**Kick-off: mobile machine-tending robot**

A contract machining firm wants to move parts between lathes, washers and measuring benches at night, when nobody is there to do it. It needs a six-axis collaborative arm on a self-driving base that carries its own trays. The firm runs its machines itself and pays for every repair. Its fitters must be able to change the battery, a wheel motor or any joint's drive electronics on site with hand tools.

- Volume is 100 a year. We aim for a build cost of €30,000 each, with tooling spread over three years.
- Handle 10 kg, gripper included. With the tool pointing down and its flange 1,000 mm above the floor, reach at least 1,050 mm beyond the machine's front edge. Repeat within ±0.1 mm.
- Tools fit ISO 9409-1-40-4-M6 and need 24 V at 0.5 A. No leads may hang outside the arm.
- The top stands 700 to 900 mm above the floor. It takes two trays of 600 x 400 x 75 mm, 1,000 N in all.
- Doorways are 900 mm, so the machine may be 820 mm wide over everything. It must turn round in a 1,400 mm aisle with the arm folded.
- The goods lift takes 450 kg, machine and load together.
- It drives at 1 m/s or more on the level and climbs 4° ramps fully loaded. The arm works only while the base stands.
- It runs four hours at an average of 500 W, then charges itself. The existing docks have two contacts, one above the other, 42 mm apart and centred 106 mm above the floor.
- It works among people, to ISO 10218-1 and ISO 3691-4. It must notice them on every side, and the arm must stay up when the power fails.
- It works indoors at 5 to 40 °C, in grinding dust.

Processes and suppliers are open.

# The design

## What the halls and the lift ask for

Three cases size the machine.

- **Arm stretched with 10 kg, base standing.** This sets the joints, the foot and the stability.
- **Full load on a 4° ramp.** The mass is 280 + 102 + 10 = 392 kg. The slope takes 268 N and rolling at 2% takes 77 N, so the tyres must push 345 N.
- **Turning in the aisle.** This sets the body's length and the place of the axle.

## Where the wheels and the arm stand

The body is 1,100 x 700 mm and stands on four castors, 400 mm ahead of the axle and 400 mm behind it. Two driven wheels sit at the middle. The arm stands 384 mm ahead of the middle, and the trays lie behind it.

| Choice | Alternative | Why it loses |
|---|---|---|
| Driven axle at the middle | Axle 400 mm further back | The far corner sweeps a circle of 2.0 m, against 1.27 m |
| Driven wheels on sprung rockers, castors fixed | Rigid axle | At the foot of a 4° ramp it hangs 200 x tan 4° = 14 mm off the floor |
| The same | Fixed driven wheels, castors on springs of 26 N/mm | 98 N set down 1.78 m from the axle drops the tool about 19 mm |
| Arm near the front | Arm at the middle | It reaches 824 mm past the front edge; 1,050 is asked |
| Strain-wave gears | Planetary gears with 3' of play | 1.2 mm at the tool |
| Aluminium deck and chassis lid | Both in steel | 67 kg more makes 459 kg; the lift takes 450 |

## Keeping the tyres down

Each wheel hangs on a rocker pivoted 250 mm behind the axle. It swings 4°, or 17 mm, each way, and a 4° ramp uses about 15 mm when the castors' 38 mm of trail points outward. The spring pushes 950 N at a lever of 124 mm, which gives 471 N at the tyre. The rocker's own weight brings that to about 550 N. At a friction of 0.6 both tyres hold 660 N against the 345 N needed, and 545 N with the wheels dropped 15 mm.

Each wheel needs 345 x 0.075 / 2 = 13 N m, and its gearmotor is rated at 24. If only two castors carried everything, each would take (3,846 - 1,100) / 2 = 1,373 N of its 1,471. With the wheels dropped it is about 1,470, and a stretched arm loads one corner more, so the worst corner must be worked out and the castor chosen to suit.

## Six joints from three sizes

All six joints share one layout: reducer with crossed-roller bearing, frameless motor, brake, two encoders and a drive board under the rear cap. The link lengths are 712 and 578 mm. With the flange at 1,000 mm, the arm reaches √(1,290² - 125²) + 104 = 1,388 mm from J1.

Torques are in N m at the output. The load sits at the flange.

| Axis | Needs | Joint, rated / peak | Reducer, mean / peak | Brake x gearing |
|---|---|---|---|---|
| J1 | limited to 100 | 270 / 330 | 281 / 459 | 121 |
| J2 | about 270 | 270 / 330 | 281 / 459 | 484 |
| J3 | about 107 | 108 / 150 | 140 / 204 | 182 |
| J4 to J6 | 17 at most | 31 / 54 | 34 / 57 | 50 |

At J2, with the tool pointing down, the payload makes 10 x 9.81 x 1.394 = 137 N m. The arm's own weight makes up the rest, and that is an estimate. The motor gives 3.2 x 121 = 387 N m before losses, so the rating allows for 30% of loss.

J1 carries no weight. Its brake is deliberately weak, so that a power failure doesn't slew the base.

The upper tube, 120 x 3 mm, sees 270,000 / 31,500 = 9 MPa. The links are therefore sized for stiffness, not strength.

## A stiff seat for the arm

The foot bolts through the deck into a 20 mm steel plate between the cabinet's rails. At 330 N m the plate tilts 0.45 mrad sideways and about 0.9 mrad fore and aft, where it twists. A 10 mm plate would tilt about eight times as much. The thin outer skin carries none of this.

## Materials and processes at 100 a year

The cost aim rules out die casting, since only 600 joint housings a year are spread over three sizes. It favours laser-cut, welded and turned pieces.

| Pieces | Material | Process and what it asks |
|---|---|---|
| Chassis and cabinet frames | Steel S235 | Laser, saw, weld; pivot holes reamed after welding |
| Skin, covers, guard, shelf | Steel DC01, 1.5 to 2 mm | Laser, bend or roll; slotted holes where covers must float |
| Deck, lid | Aluminium 6061-T6, 10 mm | Laser, router, drill jig |
| Joint housings, elbow | Aluminium A356 | Sand cast, seats milled |
| Joint caps | PC-ABS | Moulded; 2.5 mm wall, 0.6° draft |
| Foot, flanges, sleeves, tube ends | Aluminium 6061-T6 | Turned, drilled in jigs |
| Rotor shafts | 42CrMo4 | Turned, hardened, ground |
| Lead clamps, button recess | PA12 | Sintered, no tooling |
| Charging block and plates | Acetal, brass | Milled; laser cut |

Reducers, motors, brakes, encoders, bearings, castors, gearmotors, battery, controllers and scanners are bought.

## Seeing, stopping and wiring

Two 270° scanners at diagonal corners look out through a 44 mm slot between chassis and cabinet. One alone would leave a blind quarter. Rubber switching edges close both ends.

Power and bus run through every joint inside a turning cable tube, 22 mm in the bore in the large joints. Ties at both ends, or a grommet at J1's lower end, keep the twist away from the plugs. In the base, bundles rise to the controls on one plate. Fans blow filtered air into the cabinet.

## Building it and getting back in

1. Build each joint on the bench, from the motor sleeve to the drive board.
2. Weld and coat both frames; fit castors, rockers, battery and lid.
3. Bolt on the cabinet frame, fit the controls, then lower deck and skin as one hood.
4. Join the arm from the foot outward, threading the cables; close caps and covers.

For a drive board, the fitter takes off a cap with four screws, unplugs the leads, cuts the ties and undoes three screws; dowels keep the encoders in place. The battery has handles; it lifts through the lid's hatch and leaves by the service opening, once its guard is off. A wheel drive comes down with its rocker, with the machine on stands, a jack under the wheel against the spring, and the side cover, belly plate, pivot pin and droop screw removed.

## Verdicts and weak spots

| Target | Verdict |
|---|---|
| Reach 1,050 mm past the front with 10 kg | The arm is long enough: 384 + 1,388 - 564 = 1,208 mm; whether the machine stands firm there has to be worked out and tested |
| ±0.1 mm | To be tested; the encoders resolve 0.017 mm at full reach |
| Tool flange, 24 V at 0.5 A | Met: four M6 on a 40 mm circle, 0.6 A |
| No outside leads | Met: all run inside as far as the tool flange's socket |
| Top height, trays, 1,000 N | Met: 780 mm; 839 x 700 mm free behind the foot; 1,000 x 490 / 4 / 13,980 = 9 MPa of 240 in the deck, loaded along its middle |
| 820 mm wide | Met, 744 mm over the stop buttons |
| 1,400 mm aisle | Met, 1,270 mm |
| 450 kg in the lift | Met, 392 kg by estimate; to be weighed |
| 1 m/s, 4° ramp | Met: 1.2 m/s, 13 of 24 N m; the base is to move only with the arm stowed, which must be tested |
| Four hours at 500 W | Met with a new pack: 2,000 of 2,400 Wh; below 83% of its capacity it falls short, so its life must be worked out |
| Docks | Met: plates 42 mm apart, centred at 106 mm |
| Arm stays up without power | Met: from J2 on, the brakes hold 484, 182 and 50 N m against 270, 107 and 17 |
| Notices people on every side | Not met: the two scanners see only at the slot's height, 200 to 244 mm, and so look over the 200 mm cylinder that stands for a fallen person in ISO 3691-4. Slot and scanners must come down below that; the room under the lid for wheels, springs and cross beams has to be worked out |
| Both standards | ISO 3691-4 not met, for the scanners' height; the rest, with the safety functions' performance levels, to be worked out and tested |
| 5 to 40 °C, dust | Heat in joints and cabinet to be worked out; dust through the open wheel bays to be tested |
| Repairs on site | Met for drive boards and, with a jack and stands, wheel motors; the 30 kg battery must rise over 200 mm at arm's length, so a lifting aid has to be worked out |
| €30,000 | Not costed: quotes, and tooling over 300 machines, must be added up; served by welded frames, sand castings, turned parts and three shared joint sizes |

I accept these trade-offs, save where something has still to be worked out or checked:

- At full stretch, shoulder and elbow have no continuous torque to spare. The controller also slows the arm there, so that it stops within half a second. Both torques rest on estimated weights: the arm must be weighed and its motors' heat over a work cycle worked out, or larger motors fitted.
- With the arm stretched sideways, an estimated 105 N m is left against tipping. J2's brake can add 484 - 270 = 214 N m as it catches a sinking arm. Drawing the arm in shortens that jolt but doesn't weaken the brake, so safety-rated limits must hold down its speed as well as its reach, and still leave 1,050 mm at the front; how far has to be worked out and tested. The arm controller therefore comes with such limits; safe stop inputs alone couldn't hold the arm to them.
- When the power fails, J1's brake loads the tyres with an estimated 130 N m. On the springs' force alone they hold 2 x 471 x 0.6 x 0.31 = 175.
- The belly clears the crest of a 4° ramp by only about 8 mm.
- Full braking down a 4° ramp would use all the tyres' grip, so the base keeps to half speed there and brakes at 0.6 m/s², not 1.2: 392 x 0.6 + 268 - 77 = 426 N of 660.
- A joint's brake sits behind a bonded encoder ring, so changing it is a bench job.
- The arm's ranges have no hard stops. This stays open: stops must be added, or the controller's safety-rated limits extended to each joint's angle.
- The right wheel's axle screw has a right-hand thread; the wheel is keyed as well.
- The reducers' mounting sizes and tilting capacity must be checked against their data sheets before ordering. So must J2's momentary limit, since its brake can put 484 N m on a reducer with a peak of 459.

The lower slot and scanners aren't in the model that follows. Next:

1. Redraw the chassis for the lower view; this holds up release.
2. Settle the arm's reach and speed, set them as the arm controller's limits, and try the machine for tipping to the sides and the front; this holds it up too.

design.py (build123d, millimetres) builds the pieces and their assembly, and ends with product, the parts list, where each made piece names the folder of its shop programs. Its other words: bodies: what moves as one, the first standing still; joins: how the copies of a body hold; joints: a tree, each at 0 in the pose drawn; stops: copies that meet at the end of a range; couples: gears, screws, belts and cables; rolls: how it runs on the floor; springs: their two ends; cables: drawn only; order: each copy with the way it comes from, and how far; show: about six seconds of the product at work; along: threaded on before the wire is fixed; carries: the load of its use; yearly: how many are made in a year; spec: the ratings, loads, sizes and flows of such a product; drives: what moves each axis; tools: tool points with their payload. Part 1 of 5:

FILE: design.py
"""Mobile manipulator: a six-axis 10 kg collaborative arm on a cabinet, carried by a differential-drive chassis."""

import functools
import math
from collections import defaultdict
from types import SimpleNamespace

from build123d import *


# ---------------------------------------------------------------- sizes of all pieces
PITCH = {3: 0.5, 4: 0.7, 5: 0.8, 6: 1, 8: 1.25, 10: 1.5}  # ISO 261 coarse threads
TAP_DRILL = {3: 2.5, 4: 3.3, 5: 4.2, 6: 5, 8: 6.8, 10: 8.5}
CLEAR = {3: 3.4, 4: 4.5, 5: 5.5, 6: 6.6, 8: 9, 10: 11}  # ISO 273 medium
HEAD = {3: 5.5, 4: 7, 5: 8.5, 6: 10, 8: 13, 10: 16}  # ISO 4762 heads
COUNTERBORE = {3: 6, 4: 7.5, 5: 9, 6: 11, 8: 14}
KEY = {3: 2.5, 4: 3, 5: 4, 6: 5, 8: 6, 10: 8}
NUT = {4: (7, 3.2), 5: (8, 4.7)}  # ISO 4032: across flats, height
SUNK_HEAD = 2.24  # ISO 10642 heads, in diameters
LEAD_IN = 0.5
SLIP = 0.04  # play of a spigot in its bore
COUPLING_PLAY = 0.1  # the same in a housing or its neck
PRESS = 0.04  # interference of a press fit
BOND = 0.06  # play of a bonded seat

# ---------------------------------------------------------------- sizes of the arm
ARM_X = 384  # J1 stands on the body's centre line
UPPER_ARM, FOREARM = 712, 578  # from axis to axis
UPPER_LEAN, FORE_DROP = 4.5, 16.5
FORE_Y = 40  # the forearm's plane, beside J1
PAYLOAD = 10

SEAM_SLOPE, SEAM_RISE = 22, 2  # the caps part on a slant that passes just over the branch
CROTCH = 4.5  # blend between barrel and branch
SCREW_POCKET_R, SCREW_POCKET_Z = 3, 2.8  # the coupling screws' heads lie in pockets under the bands
SEAT_RELIEF = 2  # a branch is bored this far behind its shoulder
BRANCH_STEP = 0.5  # a branch is this much slimmer a side than its barrel
BAND_T, BAND_SEAT, BAND_STRETCH, SLIDING_W, RUNNING_GAP = 1.5, 1.3, 1.021, 3, 0.3
CAP_WALL, CAP_BEAD, CAP_BEAD_H, CAP_DRAFT = 2.5, 0.7, 4, 0.6
CAP_GAP, GASKET_T, GASKET_W, GASKET_INSET = 1.45, 2, 3, 0.2  # the foam in the seam is squeezed by a third
FLUTES, FLUTE_STEP, FLUTE_D, FLUTE_DEPTH, FLUTE_L = 10, 9, 5, 0.7, 12  # along the seam of the large housings
COLLAR, CORD, GLAND_W, GLAND_H, GLIDE_T = 4.4, 1.5, 2, 1.25, 0.6  # output flange's collar, with an O-ring under a PTFE glide ring
FLANGE_Z, PILOT, WASHER_H = 0.5, 2, 1
WAVE_GAP, SHAFT_SEAL_W, BRAKE_PILOT_H = 4, 4, 1.2
FLEX_WALL, MESH_GAP, RACE_GAP, REAR_RECESS, SPIGOT_H = 0.7, 0.1, 0.3, 3.5, 3  # in a reducer: the flexspline's wall, gaps at teeth and rollers, its rear recess, and how far it is centred at each end
CUP_BODY, CUP_BORE, CUP_L = 58, 20, 14  # of the wrists' reducer: the nose, the output's bore, and the flexspline's length
READER_H, RING_H, RING_GAP, BOARD_T = 5, 4, 0.5, 1.6
SUPPORT_T, SUPPORT_LIP, ENCODER_DOWEL, ENCODER_DOWEL_ANGLES = 2, 0.6, (3, 16), (60, 210)
CAP_FLOOR, REDUCER_SCREWS = 3, 12
HEAVY_D, LIGHT_D, BUS_D = 7, 3.2, 2.5  # bundles of loose FEP cores: 2 x 4 mm2 to the elbow, 2 x 0.75 mm2 beyond it, and the bus of 4 x AWG 24
PLUG_L = {HEAVY_D: 15, LIGHT_D: 8, BUS_D: 3}  # how far their plugs (XT60, Micro-Fit, JST ZE) stand out of the sockets on top of a board
LEAD_TIE = SimpleNamespace(width=3, strap=0.9, lift=1.5, hole=3, peg=BOARD_T)  # the push-mount ties on the boards and the lead clamps
PEG_GRIP, TIE_SQUEEZE = 0.15, 0.3  # a tie's fir-tree peg, whose ribs give, is drawn this much over its hole, and its loop this much under its bundle
LEAD_CLAMP_H, UPPER_RUN = 6, 10  # in the upper arm the cables run beside its axis
MOTOR_PEG, POWER_PEG = (1.8, 4.3, 8.2), (3, 5.1)  # of the Mega-Fit and Micro-Fit sockets: size, from the rim or the mouth, and to the side
LEAD_ANGLES = {"motor": 180, "thermistor": 155, "brake": 70, "motor encoder": 262, "output encoder": 288}  # from the branch


def joint_size(**sizes):
    """One size of joint. z runs along its axis from the shoulder of the piece that it turns, toward its cap; the branch points along x."""
    j = SimpleNamespace(**sizes)
    j.r, j.bore = j.d / 2, j.d - 2 * j.wall
    j.neck_d, j.lap = j.d - 2 * BAND_SEAT, SLIDING_W + j.ring_w
    j.mouth_z, j.top_z = j.lap + RUNNING_GAP, j.axis_z + j.top
    j.seam_z = j.axis_z + j.r + SEAM_RISE - j.r * math.tan(math.radians(SEAM_SLOPE))
    j.seam_low, j.seam_high = (j.seam_z + side * j.r * math.tan(math.radians(SEAM_SLOPE)) for side in (-1, 1))
    j.coupling_r = j.neck_d / 2 - j.m - 0.3
    j.seat_z = j.out_z + j.reducer_l
    j.shoulder_z = j.seat_z + j.m
    j.shoulder_end = j.shoulder_z + j.shoulder_t
    j.tooth_d, j.gear = 2.54 * j.frame, j.ratio + 1 if j.hat else -j.ratio  # a hat's flexspline is held, a cup's is the output
    j.wave_d, j.wave_z = j.tooth_d - 2 * (FLEX_WALL + 2 * MESH_GAP), j.out_z + 2 if j.hat else j.seat_z - WAVE_GAP - j.wave_t
    j.front_z, j.collar_z = j.wave_z + 1, j.wave_z + j.wave_t
    j.out_thread, j.wave_thread = j.out_l - j.out_z + FLANGE_Z + 2 * PITCH[j.out_m], j.wave_l - j.wave_t + j.wave_m + 2 * PITCH[j.wave_m]
    j.winding_z = j.seat_z + PILOT + 1
    j.stack_z = j.winding_z + j.overhang
    j.rear_z = j.stack_z + j.stack + j.overhang + 1
    j.brake_z = j.rear_z + j.bearing[2] + j.lip
    j.encoder_z = j.brake_z + j.brake_h
    j.support_z = j.encoder_z + 2 * READER_H
    j.board_z = j.support_z + SUPPORT_T + j.spacer
    j.pillar_z, j.pillar_af, j.boss_d = j.shoulder_end + j.pillar, HEAD[j.pillar_m], HEAD[j.pillar_m] + 5.5
    j.lane_r, j.plug_y = (j.sleeve_d + j.bore) / 4, j.sleeve_d / 10  # cables pass between sleeve and housing
    j.lane_x, j.clamp_z = math.sqrt(j.lane_r ** 2 - j.plug_y ** 2), j.board_z - j.plug_h - LEAD_CLAMP_H - 1
    j.journal, j.brake_pilot, j.tube_seat = j.bearing[0] + 0.01, j.bearing[1] + 4, j.support[0]  # the journals are k5
    j.band_bore, j.band_d = round(j.neck_d / BAND_STRETCH, 1), j.neck_d + 2 * BAND_T
    return j


# The first line of each is the outside; the others are the inside
# The third line is the reducer, at the catalogue sizes of its series: hat units SHG-32-2SO and SHG-25-2SO, and in the wrists the flat cup unit CSD-20-2UH.
LARGE = joint_size(
    name="Large", d=147, axis_z=92, branch=83, top=90, cap_edge=12, ring_w=11, band_w=28, fluted=True,
    wall=4, mouth_d=142.2, neck_bore=127, m=5, screws=16, coupling_z=7.5, coupling_l=12, dowel=(6, 14), shoulder_t=12, pillar=95, pillar_m=4, pillar_pcd=124, out_z=16, rim_d=116, out_l=25, case_l=45,
    hat=True, frame=32, ratio=120, reducer_d=142, reducer_l=42, flange_t=28, pcd=132, recess_d=120, out_d=110, out_pcd=100, out_screws=16, out_m=5,
    wave_t=12, wave_seat=42, wave_pcd=50, wave_m=4, wave_l=16, nose=(30, 37, 4), tube_collar=35, collar_d=65, seal_d=73,
    stator_d=100, gap_d=75, rotor_bore=62, stack=25, overhang=6, sleeve_d=108, lead_slot=20, bearing=(40, 52, 7), lip=2, shaft_bore=31, tube_d=28, tube_wall=3, support=(25, 32, 4),
    hub_d=39, hub_flats=37, ring_seat=38, brake_d=90, brake_h=17, brake_pcd=78, brake_m=4, brake_l=20, reader_d=84, ring_d=60, stack_pcd=72, spacer=12, stack_l=30, board_d=130, board_hole=36,
    power_d=HEAVY_D, branch_d=HEAVY_D, plug_h=29, motor_d=6.5, amps=32, chain_amps=40, rated=270, peak=330, speed=150)
MEDIUM = joint_size(
    name="Medium", d=120, axis_z=87, branch=69, top=70, cap_edge=10, ring_w=9, band_w=22, fluted=False,
    wall=4, mouth_d=112, neck_bore=102, m=4, screws=8, coupling_z=6.6, coupling_l=12, dowel=(5, 14), shoulder_t=10, pillar=85, pillar_m=4, pillar_pcd=101, out_z=15, rim_d=91, out_l=20, case_l=35,
    hat=True, frame=25, ratio=100, reducer_d=110, reducer_l=34, flange_t=24, pcd=102, recess_d=92, out_d=85, out_pcd=77, out_screws=16, out_m=4,
    wave_t=9, wave_seat=35, wave_pcd=42, wave_m=3, wave_l=12, nose=(25, 32, 4), tube_collar=28, collar_d=50, seal_d=58,
    stator_d=80, gap_d=59, rotor_bore=48, stack=20, overhang=5, sleeve_d=87, lead_slot=20, bearing=(30, 42, 7), lip=2, shaft_bore=24, tube_d=22, tube_wall=2, support=(20, 27, 4),
    hub_d=29, hub_flats=27.4, ring_seat=28, brake_d=76, brake_h=14, brake_pcd=66, brake_m=4, brake_l=16, reader_d=70, ring_d=48, stack_pcd=60, spacer=12, stack_l=30, board_d=106, board_hole=22,
    power_d=LIGHT_D, branch_d=HEAVY_D, plug_h=29, motor_d=6, amps=20, chain_amps=30, rated=108, peak=150, speed=210)
SMALL = joint_size(
    name="Small", d=80, axis_z=57, branch=47, top=51, cap_edge=7, ring_w=6.5, band_w=15, fluted=False,
    wall=3.5, mouth_d=73, neck_bore=65, m=3, screws=8, coupling_z=5.8, coupling_l=8, dowel=(4, 10), shoulder_t=9.5, pillar=50, pillar_m=3, pillar_pcd=65, out_z=6.3, rim_d=59, out_l=12, case_l=30,
    hat=False, frame=20, ratio=100, reducer_d=70, reducer_l=29.7, flange_t=18.5, pcd=64, recess_d=58, out_d=45, out_pcd=34, out_screws=8, out_m=6,
    wave_t=6, wave_seat=24, wave_pcd=30, wave_m=3, wave_l=8, nose=(15, 21, 4), tube_collar=18, collar_d=37, seal_d=47,
    stator_d=52, gap_d=39, rotor_bore=31, stack=14, overhang=4, sleeve_d=57, lead_slot=12, bearing=(17, 26, 5), lip=1, shaft_bore=14, tube_d=13, tube_wall=1.5, support=(12, 18, 4),
    hub_d=16.6, hub_flats=15.7, ring_seat=16, brake_d=54, brake_h=10, brake_pcd=46, brake_m=3, brake_l=12, reader_d=52, ring_d=34, stack_pcd=44, spacer=3, stack_l=20, board_d=70, board_hole=16,
    power_d=LIGHT_D, branch_d=LIGHT_D, plug_h=18, motor_d=3.5, amps=8.5, chain_amps=12, rated=31, peak=54, speed=240)

FOOT_D, FOOT_RIM, FOOT_CONE, FOOT_H = 190, 17, 78, 93
FOOT_PCD, FOOT_BOLTS, FOOT_SEAT, FOOT_CLOCK = 170, 6, 8, 55  # M8 bolts, each in a pocket
POCKET_R, POCKET_AT, POCKET_FLANK = 8, 84, 45
FOOT_ROOM, DOWEL_D, DOWEL_DEPTH, DOWEL_L, DOWEL_SLOT_L = 140, 8, 10, 18, 10
EARTH_ANGLE, EARTH_Z, EARTH_THREAD = 27, 8.5, 12  # the black screw in the rim

UPPER_TUBE_D, UPPER_TUBE_WALL, UPPER_FLARE = 120, 3, 40
FORE_TUBE_D, FORE_TUBE_WALL, FORE_FLARE, FORE_ROOT_D = 80, 2.5, 26, 90
TUBE_LAP, TUBE_PLAY = 25, 0.3  # bonded spigots of the tubes' ends
ELBOW_DEPTH, ELBOW_BRANCH, ELBOW_WALL, ELBOW_SEAT = 98, 62, 4.5, 7
ELBOW_DROP = LARGE.axis_z + LARGE.branch - MEDIUM.axis_z - FORE_Y  # from the elbow's coupling to the forearm's axis
ROOT_PCD, ROOT_SCREWS, ROOT_PILOT, ROOT_WEB, ROOT_WALL = 58, 6, 44, 6, 12  # the forearm's M5 screw circle
ROOT_DOWEL_HOLE = 5.1  # in the flare: the pilot centres it, and the elbow's dowel only clocks it
UPPER_TUBE_AT = LARGE.branch + LARGE.band_w + UPPER_FLARE
UPPER_TUBE_L = UPPER_ARM - UPPER_TUBE_AT - MEDIUM.branch - MEDIUM.band_w
FORE_TUBE_AT = ELBOW_BRANCH + FORE_FLARE
FORE_TUBE_L = FOREARM - FORE_TUBE_AT - SMALL.branch - SMALL.band_w

TOOL_D, TOOL_H, TOOL_ROOM, TOOL_ROOM_H = 70, 27, 58, 19
TOOL_SPIGOT, TOOL_SPIGOT_H = 50, 6  # the spigot of ISO 9409-1-40-4-M6
TOOL_PCD, TOOL_RECESS, TOOL_RECESS_H, TOOL_PIN, TOOL_THREAD, TOOL_CLOCK = 40, 25, 6.2, 6, 8, 45  # ISO 9409-1-40-4-M6
TOOL_MARK_Z, TOOL_MARK_D, TOOL_MARK_DEPTH, TOOL_MARK_ANGLES = -14, 3, 2, (228, 264)  # two blind holes in the side
TOOL_PORT_Z, TOOL_PORT_ANGLE, TOOL_BOARD_D, TOOL_BOARD_Z, TOOL_BOARD_THREAD, TOOL_PLUG_R = -11, 30, 51, -16, 6.5, 18

# ---------------------------------------------------------------- sizes of the base
LENGTH, WIDTH, CORNER = 1100, 700, 75
FLOOR_Z, FLOOR_T = 30, 6
LID_Z, LID_T, LID_EDGE = 190, 10, 8
SOFFIT_Z, SOFFIT_T = 245, 4
DECK_Z, DECK_T, DECK_CHAMFER = 770, 10, 1
PLATE_THREAD, PLATE_RUN_OUT = 7, 1  # blind threads under lid and deck
SHEET, SEAM = 1.5, 0.4
FLOOR_TOP, LID_TOP, DECK_TOP = FLOOR_Z + FLOOR_T, LID_Z + LID_T, DECK_Z + DECK_T
COVER_Z, COVER_SEAM_X, COVER_SCREW_DX, COVER_SCREW_Z = 32, 392, 8, (65, 170)
SKIN_Z, PANEL_X = 244, 400
RISER_L, RISER_W, RISER_LEG, RISER_T = 868, 580, 60, 5
SCANNER_X, SCANNER_Y, WELL_D = 486, -294, 84
BUMPER_H, BUMPER_T = 20, 11
LIGHT_Z, LIGHT_H, LIGHT_T, LIGHT_X, LIGHT_Y = 112, 22, 4.5, 436, 236
LIGHT_LEAD_X, LEAD_D, STRIP_H, STRIP_T, STRIP_END = 460, 6, 10, 2, 6
CHARGE_W, CHARGE_H, CHARGE_T, CHARGE_Z, CHARGE_CORNER, CHARGE_SEAT_D, CHARGE_SEAT = 150, 96, 18, 106, 6, 14, 8
CONTACT_W, CONTACT_H, CONTACT_T, CONTACT_STEP, CONTACT_SUNK, CONTACT_PLAY, CHARGE_SCREW_Y = 130, 20, 4, 42, 3, 0.2, 50
SCREEN_W, SCREEN_H, SCREEN_T, SCREEN_Z, GLASS_W, GLASS_H = 134, 108, 4, 655, 94, 58
TERMINAL_WINDOW, TERMINAL_ROOM, TERMINAL_Z, LUG_OFFSET, LUG_BARREL = 24, 11, -3, 11, 15
SCREEN_BODY, CLAMP_W, CLAMP_T, CLAMP_SPAN, CLAMP_SCREW_X = (118, 92, 30), 40, 2, 132, 40
RECESS_X, RECESS_TOP_W, RECESS_LOW_W, RECESS_Z, RECESS_LEAN = 264, 186, 128, 156, 30
RECESS_DEEP, RECESS_WALL, RECESS_EAR, RECESS_SCREW_DX = 44, 3, 16, 70
BUTTONS_X, BUTTON_UP, BUTTON_TRAVEL = (226, 268, 308), 28, 2.5  # power, reset, stop; up the slanted face
WHEEL_D, WHEEL_W, WHEEL_Y = 150, 50, 310

# The chassis inside
BEAM_X, BEAM_W, BEAM_H, BEAM_WALL, BEAM_SLEEVE_D, BEAM_SLEEVE_HOLE = 400, 80, 50, 3, 18, 18.25
WALL_Y, WALL_T, MOTOR_GATE = 137, 6, (90, 100)
COVER_PLAY, COVER_SLOT = 2.5, 8.5  # the welded frame stays this far inside the covers, whose screws sit in slots
LOW_RUN, HIGH_RUN = 118, 150  # heights of the harness along the walls: under the beams, and over the motors
SMALL_WINDOW, LARGE_WINDOW, WINDOW_R, INLET_X = (70, 44), (130, 56), 15, 160
WALL_WINDOWS = (INLET_X, HIGH_RUN, SMALL_WINDOW), (280, 140, LARGE_WINDOW), (494, HIGH_RUN, SMALL_WINDOW), (-494, LOW_RUN, SMALL_WINDOW)  # for cables: x, z, size
RIBS_X, RIB_T, RIB_NOTCH, RIB_SLOT = (-84, 112), 4, (30, 44), (26, 125)  # two more stand beside the pivot; cable notch: depth, height; the rocker's slot: width, top
POST_W, POST_T = 40, 6
CASTOR_Y, CASTOR_D, CASTOR_W, CASTOR_H, CASTOR_TRAIL, CASTOR_WELL = 250, 100, 32, 128, 38, 180
CASTOR_PLATE, CASTOR_HOLES = (85, 100, 3), (60, 80)
PAD_W, PAD_FROM, PAD_TO, PAD_T, FRAME_BOLT_Y = 80, 150, 305, 12, 165
HATCH_L, HATCH_W = 716, 300
RISER_SCREW = 140, 261
PIVOT_X, PIVOT_D, PIVOT_PLAY, PIVOT_THREAD, ROCK = -250, 20, 0.05, 12, 4  # each rocker swings this many degrees each way
ROCKER_Y, ROCKER_T, ROCKER_HUB, ROCKER_TAIL = 269, 12, 40, 30
HORN_TOP, ROCKER_WAIST = 150.5, 110  # over the floor; the horn meets the buffer
SPRING_X, SPRING_WIRE, SPRING_D, SPRING_COILS, SPRING_FREE, SPRING_L = -126, 6, 46, 8, 135, 98  # 26 N/mm, 950 N as fitted
SEAT_W, SEAT_T, SEAT_HOLE, SPRING_BRIDGE_T, SPRING_RECESS = 60, 12, 18, 20, (SPRING_D + 1, 3)
DROOP_SCREW, DROOP_WASHER = (12, 120, 10, 16, 18, 9), (13, 37, 3)  # ISO 7379: shoulder and its length, thread and its length, head and its height; ISO 7093
PIVOT_TUBE_D, PIVOT_TUBE_WALL, END_PLAY, WELD_PLAY = 35, 6, 0.3, 0.3
BUSH_D, BUSH_L, BUSH_FLANGE_D, BUSH_FLANGE_T = 24, 20, 28, 2
CHEEK_Y, CHEEK_W, CHEEK_T, KEEPER, KEEPER_SCREW_DY = 300, 70, 10, (30, 72, 6), 24
BUFFER_D, BUFFER_H, BUFFER_STUD, BUFFER_X = 20, 20, 8, 20
ROCKER_BAY, MOTOR_SLOT_Y = (PIVOT_X - CHEEK_W / 2, 80), 35  # the floor plate's openings
BELLY_STEPS, BELLY_W, BELLY_T, BELLY_DROP, BELLY_SCREW = (72, 53, 38), 280, 2, 5, (63, 120)  # the tray under the motors: its edge and its two bends from the middle
GEAR_D, GEAR_L, GEAR_PILOT, GEAR_PCD, MOTOR_W, MOTOR_L, AXLE_D, AXLE_KEY = 70, 95, 45, 58, 60, 135, 20, (6, 32)
SCANNER_W, SCANNER_Z, SCANNER_TOP, SCANNER_HOLES, BRACKET_W, BRACKET_T, BRACKET_PILLARS = 62, 140, 240, 44, 86, 4, 74
BATTERY, BATTERY_X, BATTERY_HOLES, BATTERY_FEET = (270, 250, 260), -190, (288, 40), (306, 64, 4)
HANDLE_X, HANDLE, HANDLE_BAR, BATTERY_SOCKET, BATTERY_TERMINAL, BATTERY_PORT, TERMINAL_H = 105, (14, 130, 38), 12, (70, 20), (25, 45), (80, 60), 10  # on the battery's top
DOCK_SENSOR_X, DOCK_SENSOR_THREAD, DOCK_SENSOR_L, DOCK_SENSOR_HOLE = 25, 12, 32, 11
GUARD_W, GUARD_T, GUARD_H, GUARD_SPAN, GUARD_FOOT, GUARD_SCREW = 100, 2, 170, 310, 34, (30, 174)

# The cabinet inside
TUBE, TUBE_WALL, RAIL_L, ARM_PLATE_L, ARM_PLATE_T, CABLE_WAY = 40, 2.5, 1020, 220, 20, 50
FRAME_Y = RISER_W / 2 - RISER_T - TUBE / 2
POSTS_X = (RISER_T + TUBE / 2 - RISER_L / 2, -20, RISER_L / 2 - RISER_T - TUBE / 2)
RAIL_LUGS_X = -350, -200, 0, 200
LUG, LUG_T, LUG_L, LUG_HOLE, LUG_BORE, LUG_WASHER = 25, 3, 40, 15, 10, (16, 1.2)  # an M4 screw floats 3 each way in a welded lug
DECK_LUGS_X, DECK_LUGS_Y, PANEL_LUG_X, PANEL_GAP = (110, 330), (75, 240), 135, 2
SOFFIT_INSET, TRIM_GRIP, TRIM_BULB = 8, 10, 12  # the skin stands clear of the soffit, on a sponge bulb
PANEL_SCREWS_Z, STRIP_W, STRIP_THICK, STRIP_L = (300, 507, 714), 40, 5, 450
HOOK_T, HOOK_L, HOOK_H, HOOK_NOSE = 3, 14, 20, 3
PULL, PULL_RIM, PULL_WALL, PULL_BARB, PULL_X, PULL_Z = (90, 30, 18), 5, 1.5, 0.5, 250, 600
SHELF_Z, SHELF_T, SHELF_LIP, WELD_NUT_HOLE, SHELF_WINDOW, KEY_WAY = 422, 2, 32, 6, (230, -25, 200, 90), 28  # window: x, y, length, width
FAN, FAN_T, FAN_HOLES, FAN_Y, FAN_Z, FAN_GUARD_T, FILTER_T = 92, 25, 82.5, 130, 620, 4, 10
VENT_W, VENT_STEP, VENT_X, VENT_Z = 4, 8, 130, 330
FAR_X, ISOLATOR_Z, CHARGER_Z, RELEASE_Z, FAR_STOP_Z = 448, 340, 430, 600, 700  # on the skin beside the service panel; the antennas are level with the stop
STEM_D, STEM_FLATS, STEM_L, BARREL_D = 22, 20, 50, 16  # of the isolator, the charging socket and the key switch
# Bought controls: length, width and height, and the place of each copy
CONTROLS = {
    "Arm controller": ((245, 180, 60), [(240, 140, SHELF_Z)]),
    "Computer": ((170, 130, 55), [(270, -165, SHELF_Z)]),
    "Safety controller": ((130, 90, 70), [(65, -185, SHELF_Z)]),
    "Converter": ((110, 70, 40), [(40, -75, SHELF_Z)]),
    "Router": ((90, 70, 28), [(30, 185, SHELF_Z)]),
    "Speaker": ((60, 60, 35), [(30, 85, SHELF_Z)]),
    "Wheel driver": ((120, 70, 40), [(140, -88, FLOOR_TOP), (140, 88, FLOOR_TOP)]),
    "Contactor": ((70, 50, 60), [(285, -95, FLOOR_TOP), (285, 95, FLOOR_TOP), (-490, 75, FLOOR_TOP)]),
    "Fuse block": ((100, 56, 35), [(270, 0, FLOOR_TOP)]),
}
EAR, EAR_T, SOCKET_H, SOCKET_STEP, SOCKET_ROW = 12, 2, 8, 12, 16  # their mounting ears and their rows of sockets

# What holds the harness
HARNESS_TIE, BUNDLES = SimpleNamespace(width=4.6, strap=1.2, lift=4, hole=7, peg=WALL_T), (3, 4, 5, 7, 8, 10, 11, 16)  # one push-mount tie, and the sizes that it is drawn tight on
LOW_TIES_X, HIGH_TIES_X, CHARGE_TIE, RIB_TIE_Y, SHELF_TIES_X = (-425, -350), (-250, -135, -20, 95), (-342, 165), 240, (-15, 90)
GUARD_TIE_X, GUARD_FEED_Y, GUARD_RETURN_Y, GUARD_CHARGE_Y = 35, 140, 108, 95
HARNESS_T, HARNESS_L, HARNESS_TONGUE, HARNESS_FOOT, HARNESS_Z = 3, 256, 170, 18, (262, 505)  # the plate that stands in the shelf's window
LOOMS, LOOM_STEP, LOOM_TIES_Z, HOOD_TIE = {"right": 8, "left": 11, "wheels": 11, "buttons": 10, "power": 16, "front": 11}, 28, (285, 490), (115, 460)  # the bundles that rise on it
GUARD_WALL, GUARD_LIP, HATCH_LIP = 1.5, 6, 3  # of the rubber on cut edges


# ---------------------------------------------------------------- helpers
UP, DOWN = (Align.CENTER, Align.CENTER, Align.MIN), (Align.CENTER, Align.CENTER, Align.MAX)


class Radius(float):
    """A corner that is rounded; a plain number there is a chamfer."""


def half_section(*corners):
    """The outline of a turned piece on the XZ plane, from corners (r, z) or (r, z, chamfer)."""
    points = []
    for before, corner, after in zip(corners[-1:] + corners[:-1], corners, corners[1:] + corners[:1]):
        here = Vector(corner[:2])
        if len(corner) == 2 or isinstance(corner[2], Radius):
            points.append(here)
        else:
            points += [here + (Vector(other[:2]) - here).normalized() * corner[2] for other in (before, after)]
    face = Face(Wire.make_polygon(points))
    for r, z, radius in (c for c in corners if isinstance(c[-1], Radius)):
        face = face.fillet_2d(radius, [face.vertices().sort_by_distance((r, z, 0))[0]])
    return face.moved(Location(Plane.XZ))


def rod(d, z0, z1, mode=Mode.ADD):
    """A cylinder from z0 to z1 at the current locations."""
    with Locations((0, 0, z0)):
        Cylinder(d / 2, z1 - z0, align=UP, mode=mode)


def taper(d, z0, z1, angle, mode=Mode.ADD):
    """A cylinder with draft: d across at z0, and narrower at z1 by that angle a side."""
    with Locations((0, 0, z0)):
        Cone(d / 2, d / 2 - (z1 - z0) * math.tan(math.radians(angle)), z1 - z0, align=UP, mode=mode)


def bore(d, z0, z1):
    rod(d, z0, z1, Mode.SUBTRACT)


def blind_thread(m, depth, run_out=None):
    """A tapped hole down from the current locations, with the tap drill's run-out below it."""
    bore(m, -depth, 1)
    bore(TAP_DRILL[m], -depth - (run_out or 2 * PITCH[m]), 0)


def circle(pcd, count, start=0, z=0, down=False):
    """Places on a bolt circle, looking up or down."""
    return [Rot(0, 0, start + 360 * k / count) * Pos(pcd / 2, 0, z) * Rot(180 * down, 0, 0) for k in range(count)]


def radial(r, z, count, start=0):
    """Places round a cylinder, looking outward."""
    return [Rot(0, 0, start + 360 * k / count) * Pos(r, 0, z) * Rot(0, 90, 0) for k in range(count)]


def both(x, y):
    """A point and its three mirror images."""
    return [(sx * x, sy * y) for sx in (1, -1) for sy in (1, -1)]


def make_ring(inside, outside, height):
    with BuildPart() as ring:
        rod(outside, 0, height)
        bore(inside, 0, height)
    return ring.part


# ---------------------------------------------------------------- the joints' made pieces
def coupling_screws(j):
    """The radial screws that join a neck to the spigot in it, at their heads' seats."""
    return radial(j.coupling_r, j.coupling_z, j.screws, 180 / j.screws)


def coupling_threads(j):
    return radial(j.neck_bore / 2, j.coupling_z, j.screws, 180 / j.screws)


def coupling_depth(j):
    """Of the thread in a spigot: the screw's length in it and two pitches."""
    return round(j.coupling_l - (j.coupling_r - j.neck_bore / 2) + 2 * PITCH[j.m], 1)


def coupling_dowel(j):
    """The radial dowel that clocks a coupling and keys it, where it leaves the spigot; half of it stands in a slot of the neck."""
    return radial(j.neck_bore / 2, j.coupling_z, 1)[0]


def dowel_depth(j):
    return j.dowel[1] / 2 + 1


def screw_pockets(j):
    """The floors of the pockets in a neck."""
    with BuildSketch() as pocket:
        RectangleRounded(9.5, HEAD[j.m] + 2 * SCREW_POCKET_R, SCREW_POCKET_R, align=(Align.MIN, Align.CENTER))
    return [pocket.face().moved(place) for place in circle(2 * j.coupling_r, j.screws, 180 / j.screws, SCREW_POCKET_Z)]


def neck_holes(j, neck=Location()):
    for pocket in screw_pockets(j):
        extrude(pocket.moved(neck), j.lap, mode=Mode.SUBTRACT)
    with Locations(*[neck * place for place in coupling_screws(j)]):
        bore(CLEAR[j.m], -2 * j.m, 0)
    with Locations(neck * Pos((j.neck_bore + j.neck_d) / 4, 0, SCREW_POCKET_Z)):  # the dowel's slot
        Box(j.neck_d - j.neck_bore, j.dowel[0] + SLIP, j.lap, align=UP, mode=Mode.SUBTRACT)


def reducer_screws(j, z, down=True):
    return circle(j.pcd, REDUCER_SCREWS, 0, z, down)


def output_screws(j, z):
    """They pass between the tips of the coupling screws."""
    return circle(j.out_pcd, j.out_screws, 180 / j.screws + 180 / j.out_screws, z, True)


def wave_screws(j, z):
    return circle(j.wave_pcd, 4, 45, z, True)


def brake_screws(j, z):
    return circle(j.brake_pcd, 3, 30, z)


def stack_screws(j, z):
    return circle(j.stack_pcd, 3, 0, z)


def encoder_dowels(j, z):
    return [circle(j.stack_pcd, 1, angle, z)[0] for angle in ENCODER_DOWEL_ANGLES]


def pillars(j, z):
    return circle(j.pillar_pcd, 4, 45, z)


def branch_plane(j):
    """The shoulder of a housing's branch, looking out of it."""
    return Plane((j.branch, 0, j.axis_z), x_dir=(0, 0, 1), z_dir=(1, 0, 0))


def seam_plane(j, rise=0):
    slope = math.radians(SEAM_SLOPE)
    return Plane((0, 0, j.seam_z + rise), x_dir=(0, 1, 0), z_dir=(-math.sin(slope), 0, math.cos(slope)))


def flutes(j):
    """The lower ends of the flutes' axes."""
    places = [Rot(0, 0, 180 + FLUTE_STEP * (k - (FLUTES - 1) / 2)) * Pos(j.r + FLUTE_D / 2 - FLUTE_DEPTH, 0) for k in range(FLUTES * j.fluted)]
    return [Pos(0, 0, round(j.seam_z + p.position.X * math.tan(math.radians(SEAM_SLOPE)) - FLUTE_L, 1)) * p for p in places]


def lead_slot(j):
    """The floor of the slot in the sleeve's rear corner, opposite the branch. The motor's plug goes through it, and its leads stand in it while the housing slides over the sleeve."""
    with BuildSketch() as slot:
        RectangleRounded(j.sleeve_d / 3, j.lead_slot, j.lead_slot / 4, align=(Align.MIN, Align.CENTER))
    return slot.face().moved(circle(j.brake_pilot + 6, 1, LEAD_ANGLES["motor"], j.stack_z + j.stack + 1)[0])


def housing_body(j, low, high, end):
    """The housing's outside from z = low to high: a barrel and a branch to x = end, blended."""
    with BuildPart() as body:
        with Locations(Rot(0, 0, 180)):
            rod(j.d, low, high)
        with Locations(Pos(0, 0, j.axis_z) * Rot(0, 90, 0)):
            rod(j.d - 2 * BRANCH_STEP, 0, end)
        fillet(body.edges().filter_by(GeomType.BSPLINE), CROTCH)
    return body.part


def housing_room(j, low, high, end, stock=0):
    """The hollow of barrel and branch, less the shoulder that the reducer is screwed to; stock is left on the seats."""
    with BuildPart() as room:
        rod(j.mouth_d - 2 * stock, low, j.shoulder_z)
        rod(j.bore - 2 * stock, j.shoulder_z, j.shoulder_end)
        rod(j.bore, j.shoulder_end, high)
        with Locations(Pos(0, 0, j.axis_z) * Rot(0, 90, 0)):
            rod(j.neck_bore, 0, j.branch - SEAT_RELIEF)
            rod(j.neck_bore - 2 * stock, 0, end)
        for outside, more in ((j.d - 1, 0), (j.bore, stock)):
            with Locations((0, 0, j.shoulder_z - more)):
                add(make_ring(j.sleeve_d - 2 * stock, outside, j.shoulder_t + 2 * more), mode=Mode.SUBTRACT)
    return room.part


@functools.cache
def make_housing(name):
    """The T-shaped housing of a joint. Its branch ends in a neck that takes the next output flange or tube."""
    j = SIZES[name]
    with BuildPart() as housing:
        add(housing_body(j, j.mouth_z, j.top_z + CROTCH, j.branch))
        split(bisect_by=seam_plane(j), keep=Keep.BOTTOM)
        with Locations(branch_plane(j)):
            rod(j.neck_d, 0, j.lap)
        add(housing_room(j, 0, 2 * j.top_z, 2 * j.branch), mode=Mode.SUBTRACT)
        for mouth, d in ((Pos(0, 0, j.mouth_z), j.mouth_d), (Pos(0, 0, j.shoulder_z), j.sleeve_d), (branch_plane(j).location * Pos(0, 0, j.lap) * Rot(180, 0, 0), j.neck_bore)):
            with Locations(mouth):
                Cone(d / 2 + LEAD_IN, d / 2 - LEAD_IN, 2 * LEAD_IN, align=UP, mode=Mode.SUBTRACT)
        neck_holes(j, branch_plane(j).location)
        with Locations(*reducer_screws(j, j.shoulder_z, False)):
            bore(j.m, 0, j.shoulder_t)
        with Locations(*pillars(j, j.shoulder_z)):
            bore(j.pillar_m, 0, j.shoulder_t)
        for flute in flutes(j):
            with Locations(flute):
                bore(FLUTE_D, 0, 2 * FLUTE_L)
    return housing.part


def make_cap(name):
    """The slanted end cap with the bead at its rim, and four bosses that stand on the pillars."""
    j = SIZES[name]
    with BuildPart() as bead:
        taper(j.d + 2 * CAP_BEAD, j.seam_low - 1, j.top_z, CAP_DRAFT)
        split(bisect_by=seam_plane(j, CAP_BEAD_H), keep=Keep.BOTTOM)
    with BuildPart() as room:
        taper(j.d - 2 * CAP_WALL, j.seam_low - 1, j.top_z - CAP_WALL, CAP_DRAFT)
        fillet(room.edges().sort_by(Axis.Z)[-1], j.cap_edge - CAP_WALL)
        with Locations(*pillars(j, j.pillar_z)):
            taper(j.boss_d, -1.5, j.top_z - j.pillar_z, -CAP_DRAFT, Mode.SUBTRACT)  # boss
    with BuildPart() as cap:
        taper(j.d, j.seam_low - 1, j.top_z, CAP_DRAFT)
        fillet(cap.edges().sort_by(Axis.Z)[-1], j.cap_edge)
        add(bead.part)
        add(room.part, mode=Mode.SUBTRACT)
        split(bisect_by=seam_plane(j, CAP_GAP), keep=Keep.TOP)
        with Locations(*pillars(j, j.pillar_z)):
            bore(j.pillar_af + 1.4, -2, 0)  # the pillar's tip centres the cap
            bore(CLEAR[j.pillar_m], 0, CAP_FLOOR)
            taper(COUNTERBORE[j.pillar_m], CAP_FLOOR, j.top, -CAP_DRAFT, Mode.SUBTRACT)
    return cap.part


def make_cap_gasket(name):
    """A four-arc oval of closed-cell foam on the housing's slanted rim, at its free thickness"""
    b = SIZES[name].r - GASKET_INSET
    a = b / math.cos(math.radians(SEAM_SLOPE))
    chord = math.hypot(a, b)
    tip, flank = (chord - a + b) * chord / (2 * a), (chord + a - b) * chord / (2 * b)
    x, y = tip * a / chord, a - tip + tip * b / chord
    with BuildPart() as gasket:
        with BuildSketch():
            with BuildLine():
                corners = (x, y), (-x, y), (-x, -y), (x, -y)
                for k, radius in enumerate((tip, flank, tip, flank)):
                    RadiusArc(corners[k], corners[(k + 1) % 4], -radius)
            make_face()
            offset(amount=-GASKET_W, mode=Mode.SUBTRACT)
        extrude(amount=GASKET_T)
    return gasket.part


def gland_d(j):
    return j.mouth_d - 2 * (GLIDE_T + GLAND_H)


def make_output_flange(name):
    """Centres the reducer's output and joins it to the neck of the next piece; it carries the cable tube and the running seal"""
    j = SIZES[name]
    spigot, collar, root = (j.neck_bore - COUPLING_PLAY) / 2, j.mouth_d / 2 - RUNNING_GAP, gland_d(j) / 2
    gland, seat, rim_z = j.lap + (COLLAR - GLAND_W) / 2, (j.out_d + SLIP) / 2, j.out_z + SPIGOT_H
    with BuildPart() as flange:
        revolve(half_section(
            (j.tube_seat / 2, FLANGE_Z, LEAD_IN), (spigot, FLANGE_Z, LEAD_IN), (spigot, j.lap), (collar, j.lap, 0.3),
            (collar, gland), (root, gland), (root, gland + GLAND_W), (collar, gland + GLAND_W), (collar, j.lap + COLLAR, 0.3),
            (j.rim_d / 2, j.lap + COLLAR), (j.rim_d / 2, rim_z), (seat, rim_z, LEAD_IN), (seat, j.out_z), (j.tube_seat / 2, j.out_z, 0.3)), Axis.Z)
        with Locations(*output_screws(j, j.out_z)):
            bore(CLEAR[j.out_m], 0, j.out_z)
        with Locations(*coupling_threads(j)):
            blind_thread(j.m, coupling_depth(j))
        with Locations(coupling_dowel(j)):
            bore(j.dowel[0], -dowel_depth(j), 1)
    return flange.part


def make_cable_tube(name):
    """Pressed into the output flange with retaining compound, and borne in the support ring. It shields the cables, carries the rotor's nose bearing and turns the output encoder's ring"""
    j = SIZES[name]
    inner, outer, ring_z, end = j.tube_d / 2 - j.tube_wall, j.tube_d / 2, j.encoder_z + READER_H + RING_GAP, j.support_z + j.support[2]
    front, rear, flare = (j.tube_seat + PRESS) / 2, (j.tube_seat - SLIP / 2) / 2, 0.4 * (j.tube_seat / 2 - inner)
    collar, journal, washer_z, journal_end = j.tube_collar / 2, (j.nose[0] - SLIP / 2) / 2, j.front_z - WASHER_H, j.front_z + j.nose[2] + 1
    with BuildPart() as tube:
        revolve(half_section(
            (inner, FLANGE_Z, flare), (front, FLANGE_Z, 0.3), (front, j.out_z), (collar, j.out_z), (collar, washer_z), (journal, washer_z), (journal, journal_end, LEAD_IN),
            (outer, journal_end), (outer, ring_z), (rear, ring_z), (rear, end, 0.3), (inner, end, flare)), Axis.Z)
    return tube.part


def hub_flats(j):
    return circle(j.hub_flats, 2, 0, j.rear_z + j.bearing[2])

def make_rotor_shaft(name):
    """The hollow shaft of wave generator, rotor, brake hub and motor encoder. A sealed bearing in its nose and the lip seal on its collar keep the grease in the reducer"""
    j = SIZES[name]
    inner, journal, wave, seat = j.shaft_bore / 2, j.journal / 2, (j.wave_seat - SLIP) / 2, (j.rotor_bore - BOND) / 2
    collar, abutment, hub, ring = j.collar_d / 2, j.bearing[0] / 2 + 1.5, (j.hub_d - SLIP) / 2, (j.ring_seat - SLIP) / 2
    race, relief, race_end = (j.nose[1] + BOND / 2) / 2, j.nose[1] / 2 - 1.3, j.front_z + j.nose[2]
    rotor_z, rotor_end, end = j.stack_z - 2, j.stack_z + j.stack + 2, j.encoder_z + RING_GAP + RING_H
    with BuildPart() as shaft:
        revolve(half_section(
            (inner, j.seat_z), (relief, j.seat_z), (relief, race_end), (race, race_end), (race, j.front_z, 0.3), (wave, j.front_z, 0.3), (wave, j.collar_z),
            (collar, j.collar_z, 1), (collar, rotor_z), (seat, rotor_z), (seat, rotor_end, LEAD_IN), (abutment, rotor_end), (abutment, j.rear_z),
            (journal, j.rear_z), (journal, j.rear_z + j.bearing[2] - LEAD_IN), (hub, j.rear_z + j.bearing[2]), (hub, end - RING_H),
            (ring, end - RING_H), (ring, end, 0.3), (inner, end)), Axis.Z)
        with Locations(*wave_screws(j, j.collar_z)):
            blind_thread(j.wave_m, j.wave_thread)
        with Locations(*hub_flats(j)):  # they drive the brake's hub
            Box(j.hub_d, j.hub_d, j.top, align=(Align.MIN, Align.CENTER, Align.MIN), mode=Mode.SUBTRACT)
    return shaft.part


def make_seal_plate(name):
    """The motor's front shield. It is bonded into the sleeve, holds the lip seal, and centres the reducer by its rear recess"""
    j = SIZES[name]
    rim, pilot, lip, front, back = (j.recess_d - SLIP) / 2, j.stator_d / 2, j.collar_d / 2 + 1, j.seat_z - SPIGOT_H, j.seat_z + PILOT
    with BuildPart() as plate:
        revolve(half_section(
            (lip, front), (rim, front), (rim, j.seat_z), (pilot, j.seat_z), (pilot, back, 0.3), (j.seal_d / 2, back, 0.3), (j.seal_d / 2, back - SHAFT_SEAL_W), (lip, back - SHAFT_SEAL_W)), Axis.Z)
    return plate.part


def make_motor_sleeve(name):
    """Holds the stator, the rear bearing and the seal plate, and centres the brake"""
    j = SIZES[name]
    flange, outer, seat, stack_end = j.mouth_d / 2 - RUNNING_GAP, (j.sleeve_d - COUPLING_PLAY) / 2, (j.stator_d + BOND) / 2, j.stack_z + j.stack
    race, pilot, end = (j.bearing[1] + BOND / 2) / 2, (j.brake_pilot - SLIP) / 2, j.brake_z + BRAKE_PILOT_H
    with BuildPart() as sleeve:
        revolve(half_section(
            (seat, j.seat_z, LEAD_IN), (flange, j.seat_z, 0.3), (flange, j.shoulder_z, LEAD_IN), (outer, j.shoulder_z), (outer, j.brake_z, 1), (pilot, j.brake_z), (pilot, end, 0.3),
            (j.bearing[1] / 2 - 1.3, end), (j.bearing[1] / 2 - 1.3, j.brake_z - j.lip), (race, j.brake_z - j.lip), (race, j.rear_z, LEAD_IN),
            (j.stator_d / 2 - 1, j.rear_z), (j.stator_d / 2 - 1, stack_end), (seat, stack_end)), Axis.Z)
        with Locations(*reducer_screws(j, j.seat_z, False)):
            bore(CLEAR[j.m], 0, j.m)
        with Locations(*brake_screws(j, j.rear_z)):
            bore(j.brake_m, 0, j.brake_z - j.rear_z)
        extrude(lead_slot(j), j.top, mode=Mode.SUBTRACT)
    return sleeve.part


def make_support_ring(name):
    """Bears the cable tube's end beside the output encoder's ring, on the same two dowels as both readers"""
    j = SIZES[name]
    race, hub, top = (j.support[1] + BOND / 2) / 2, j.support[1] / 2 + 2, SUPPORT_LIP + j.support[2]
    with BuildPart() as ring:
        revolve(half_section(
            (race - 1, 0), (j.reader_d / 2, 0), (j.reader_d / 2, SUPPORT_T, 0.3), (hub, SUPPORT_T), (hub, top, 0.3), (race, top, 0.3), (race, SUPPORT_LIP), (race - 1, SUPPORT_LIP)), Axis.Z)
        with Locations(*stack_screws(j, 0)):
            bore(CLEAR[3], 0, SUPPORT_T)
        with Locations(*encoder_dowels(j, 0)):
            bore(ENCODER_DOWEL[0], 0, SUPPORT_T)
    return ring.part


def clamp_ties(j):
    """The places of a lead clamp's two ties, with their cables' sizes."""
    return [(Location(Plane((j.lane_x - d / 2 - LEAD_TIE.lift, side * j.plug_y, LEAD_CLAMP_H / 2), x_dir=(0, 1, 0), z_dir=(1, 0, 0))), d) for side, d in ((1, j.branch_d), (-1, BUS_D))]


def make_lead_clamp(name):
    """Bonded to the brake. Its two ties are drawn tight round the leads from the branch, so that their twist stops short of the plugs under the board"""
    j = SIZES[name]
    with BuildPart() as clamp:
        with BuildSketch():
            for (place, _), side in zip(clamp_ties(j), (Align.MIN, Align.MAX)):
                Rectangle(place.position.X, j.plug_y + 5, align=(Align.MIN, side))
            Circle((j.brake_d + BOND) / 2, mode=Mode.SUBTRACT)
        extrude(amount=LEAD_CLAMP_H)
        with Locations(*[place for place, _ in clamp_ties(j)]):
            bore(LEAD_TIE.hole, -j.lane_x, 0)
    return clamp.part


def make_seam_ring(name):
    """The elastic band over a joint's coupling screws; its bore is under the neck's size."""
    j = SIZES[name]
    return make_ring(j.band_bore, j.band_d, j.ring_w)


def make_sliding_ring(name):
    """The plastic ring between the band and the shoulder, which closes the screws' pockets. It turns with both; the glide ring behind them does the sliding"""
    j = SIZES[name]
    return make_ring(j.neck_d + 0.1, j.d, SLIDING_W)


def make_tube_band(name):
    """The wide elastic band over the coupling screws at a tube's end."""
    j = SIZES[name]
    return make_ring(j.band_bore, j.band_d, j.band_w)


def tie_at(cable_d, hole=0):
    """From the axis to the tie that grips a cable on top of a board, past its bend out of the tube."""
    return max(3.6 * cable_d + 1.3, hole / 2 + 3.5)


def socket_mouth(cable_d, hole=0):
    """The plug lies between tie and socket."""
    return tie_at(cable_d, hole) + LEAD_TIE.width / 2 + PLUG_L[cable_d]


def board_ties(power_d, hole=0):
    """The places of a board's two ties, with their cables' sizes."""
    return [(Pos(0, side * tie_at(d, hole)), d) for side, d in ((1, power_d), (-1, BUS_D))]


def board_pegs(j):
    """The places and sizes of the sockets' pegs."""
    motor = [(Pos(MOTOR_PEG[1] - j.board_d / 2, MOTOR_PEG[2]), MOTOR_PEG[0])] if j is not SMALL else []
    return motor + ([(Pos(0, socket_mouth(j.power_d, j.board_hole) + POWER_PEG[1]), POWER_PEG[0])] if j is not LARGE else [])


def board_notches(j):
    return [p for p in pillars(j, 0) if j.pillar_pcd / 2 - j.pillar_af * 0.6 < j.board_d / 2]


def make_drive_board(name):
    """Processor, three-phase bridge, brake driver and encoder inputs"""
    j = SIZES[name]
    with BuildPart() as board:
        rod(j.board_d, 0, BOARD_T)
        bore(j.board_hole, 0, BOARD_T)
        with Locations(*stack_screws(j, 0)):
            bore(3.2, 0, BOARD_T)
        for notch in board_notches(j):
            with Locations(notch):
                bore(j.pillar_af + 2.5, 0, BOARD_T)
        with Locations(*[place for place, _ in board_ties(j.power_d, j.board_hole)]):
            bore(LEAD_TIE.hole, 0, BOARD_T)
        for place, d in board_pegs(j):
            with Locations(place):
                bore(d, 0, BOARD_T)
    return board.part


SIZES = {j.name: j for j in (LARGE, MEDIUM, SMALL)}


# ---------------------------------------------------------------- the joints' bought pieces
def make_reducer_housing(name):
    """Outer ring of the crossed-roller bearing, with the hat's flexspline or the cup's circular spline. The fine teeth are drawn as smooth faces"""
    j = SIZES[name]
    outer, recess, race, teeth = j.reducer_d / 2, j.recess_d / 2, j.out_d / 2 + RACE_GAP, j.tooth_d / 2
    flange_z, floor = j.seat_z - j.flange_t, j.seat_z - REAR_RECESS
    if j.hat:
        wall, mouth, brim = teeth - MESH_GAP, j.out_z + 1, floor - FLEX_WALL
        inside = (wall - FLEX_WALL, floor), (wall - FLEX_WALL, mouth), (wall, mouth), (wall, brim), (recess, brim), (recess, brim - 1), (race, brim - 1), (race, flange_z)
    else:
        cup_z, nose_z = j.collar_z - CUP_L, j.out_z + SPIGOT_H + 0.5
        inside = (teeth, floor), (teeth, j.wave_z), (teeth + 1, j.wave_z), (teeth + 1, cup_z - 1), (race, cup_z - 1), (race, nose_z), (CUP_BODY / 2, nose_z, LEAD_IN), (CUP_BODY / 2, flange_z)
    with BuildPart() as case:
        revolve(half_section((outer, flange_z, 0.3), (outer, j.seat_z, LEAD_IN), (recess, j.seat_z, LEAD_IN), (recess, floor), *inside), Axis.Z)
        with Locations(*reducer_screws(j, j.seat_z)):
            bore(CLEAR[j.m], 0, j.flange_t)
    return case.part


def make_reducer_output(name):
    """Inner ring of the crossed-roller bearing, with the hat's circular spline or the cup's flexspline."""
    j = SIZES[name]
    outer, teeth = j.out_d / 2, j.tooth_d / 2
    if j.hat:
        end = j.seat_z - REAR_RECESS - FLEX_WALL - 1
        inside = (outer, end), (teeth + 1, end), (teeth + 1, j.collar_z), (teeth, j.collar_z), (teeth, j.out_z)
    else:
        wall, cup_z = teeth - MESH_GAP, j.collar_z - CUP_L
        inside = (outer, cup_z), (wall, cup_z), (wall, j.collar_z), (wall - FLEX_WALL, j.collar_z), (wall - FLEX_WALL, cup_z + FLEX_WALL), (CUP_BORE / 2, cup_z + FLEX_WALL), (CUP_BORE / 2, j.out_z, LEAD_IN)
    with BuildPart() as output:
        revolve(half_section((outer, j.out_z, LEAD_IN), *inside), Axis.Z)
        with Locations(*output_screws(j, j.out_z)):
            bore(j.out_m, -j.out_thread, 0)
    return output.part


def make_wave_generator(name):
    """The cam in its thin bearing, bored to order for the hollow shaft; the screws' heads lie in its web."""
    j = SIZES[name]
    with BuildPart() as cam:
        revolve(half_section((j.wave_seat / 2, j.wave_z), (j.wave_d / 2, j.wave_z, LEAD_IN), (j.wave_d / 2, j.collar_z, LEAD_IN), (j.wave_seat / 2, j.collar_z, 0.3)), Axis.Z)
        bore(j.wave_pcd + COUNTERBORE[j.wave_m], j.wave_z, j.wave_z + j.wave_m)
        with Locations(*wave_screws(j, j.wave_z)):
            bore(CLEAR[j.wave_m], -j.wave_t, 0)
    return cam.part


def make_shaft_seal(shaft, outside, width):
    """A lip seal, open toward the grease at z = 0; its lip is drawn into the shaft."""
    r, rim, back = shaft / 2, outside / 2, width - 1.2
    with BuildPart() as seal:
        revolve(half_section((rim, 0, 0.3), (rim, width, 0.3), (r + 0.6, width), (r - 0.15, 1), (r + 1.2, 0.3), (r + 1.6, back), (rim - 1.2, back), (rim - 1.2, 0)), Axis.Z)
    return seal.part


def make_stator(name):
    """The lamination stack with its 18 slots and the potted end windings."""
    j = SIZES[name]
    with BuildPart() as stator:
        rod(j.stator_d - 3.2, j.winding_z, j.rear_z - 1)
        bore(j.gap_d + 2, j.winding_z, j.rear_z)
        rod(j.stator_d, j.stack_z, j.stack_z + j.stack)
        chamfer(stator.edges().filter_by(GeomType.CIRCLE).filter_by(lambda e: e.radius == j.stator_d / 2), 0.3)
        bore(j.gap_d, j.winding_z, j.rear_z)
        with Locations(*circle(j.gap_d, 18, 10, j.stack_z)):
            Box(1.6, 1.2, j.stack, align=UP, mode=Mode.SUBTRACT)
    return stator.part


def make_rotor(name):
    """A steel ring with 16 magnets."""
    j = SIZES[name]
    low, high = j.stack_z - 2, j.stack_z + j.stack + 2
    with BuildPart() as rotor:
        revolve(half_section((j.rotor_bore / 2, low, 0.3), (j.gap_d / 2 - 0.6, low), (j.gap_d / 2 - 0.6, high), (j.rotor_bore / 2, high)), Axis.Z)
        with Locations(*circle(j.gap_d - 1.2, 16, 11, low)):
            Box(3, 0.6, high - low, align=UP, mode=Mode.SUBTRACT)
    return rotor.part


def make_bearing_ring(sizes, outer):
    """One ring of a 67xx or 68xx thin-section ball bearing; the outer one has the seals and the track of the balls."""
    inside, outside, width = sizes
    split_r = inside / 2 + 0.16 * (outside - inside)
    with BuildPart() as ring:
        if outer:
            revolve(half_section((split_r + 0.05, 0.3), (outside / 2 - 1.4, 0.3), (outside / 2 - 1.4, 0), (outside / 2, 0, 0.3), (outside / 2, width, 0.3),
                                 (outside / 2 - 1.4, width), (outside / 2 - 1.4, width - 0.3), (split_r + 0.05, width - 0.3)), Axis.Z)
        else:
            revolve(half_section((inside / 2, 0, 0.3), (split_r, 0), (split_r, width), (inside / 2, width, 0.3)), Axis.Z)
        with Locations((0, 0, width / 2)):
            Torus(split_r + width / 8, width / 4 + (0 if outer else 0.03), mode=Mode.ADD if outer else Mode.SUBTRACT)
    return ring.part


def make_wave_washer(name):
    """Preloads the rotor's bearings by the nose bearing's inner ring; drawn as the ring that its waves fill."""
    inside = SIZES[name].nose[0]
    return make_ring(inside + 0.2, inside + 3, WASHER_H)


def brake_seat(j):
    return j.encoder_z - j.brake_m - 1


def make_brake_body(name):
    """Coil, springs, armature and friction plate."""
    j = SIZES[name]
    with BuildPart() as body:
        rod(j.brake_d, j.brake_z, j.encoder_z)
        bore(j.hub_d + 4.6, j.brake_z, j.encoder_z)
        bore(j.brake_pilot, j.brake_z, j.brake_z + 1.5)
        bore(j.stack_pcd - 6, j.brake_z + 1.5, j.brake_z + 4.5)
        with Locations(*brake_screws(j, brake_seat(j))):
            bore(CLEAR[j.brake_m], -j.brake_h, 0)
            bore(COUNTERBORE[j.brake_m], 0, j.brake_h)
        with Locations(*stack_screws(j, j.encoder_z)):
            bore(3, -6, 0)
        with Locations(*encoder_dowels(j, j.encoder_z)):
            bore(ENCODER_DOWEL[0], -5, 0)
    return body.part


def make_brake_disc(name):
    """The friction disc on its hub, which slips over the shaft's flats and lies between the rear bearing and the encoder's ring."""
    j = SIZES[name]
    with BuildPart() as disc:
        rod(j.hub_d + 3.6, j.brake_z - j.lip, j.encoder_z + RING_GAP)
        rod(j.stack_pcd - 7, j.brake_z + 1.6, j.brake_z + 4.4)
        with BuildSketch(Plane.XY.offset(j.rear_z)):
            Circle(j.hub_d / 2)
            Rectangle(j.hub_flats + SLIP, 2 * j.hub_d, mode=Mode.INTERSECT)
        extrude(amount=j.board_z - j.rear_z, mode=Mode.SUBTRACT)
        chamfer(disc.faces().sort_by(Axis.Z)[0].inner_wires()[0].edges(), 0.3)
    return disc.part


def make_encoder_reader(name):
    """Reads the rim of its ring, and lifts off over it."""
    j = SIZES[name]
    with BuildPart() as reader:
        rod(j.reader_d, 0, READER_H)
        bore(j.ring_d + 1.5, 0, READER_H)
        with Locations(*stack_screws(j, 0)):
            bore(CLEAR[3], 0, READER_H)
        with Locations(*encoder_dowels(j, 0)):
            bore(ENCODER_DOWEL[0], 0, READER_H)
    return reader.part
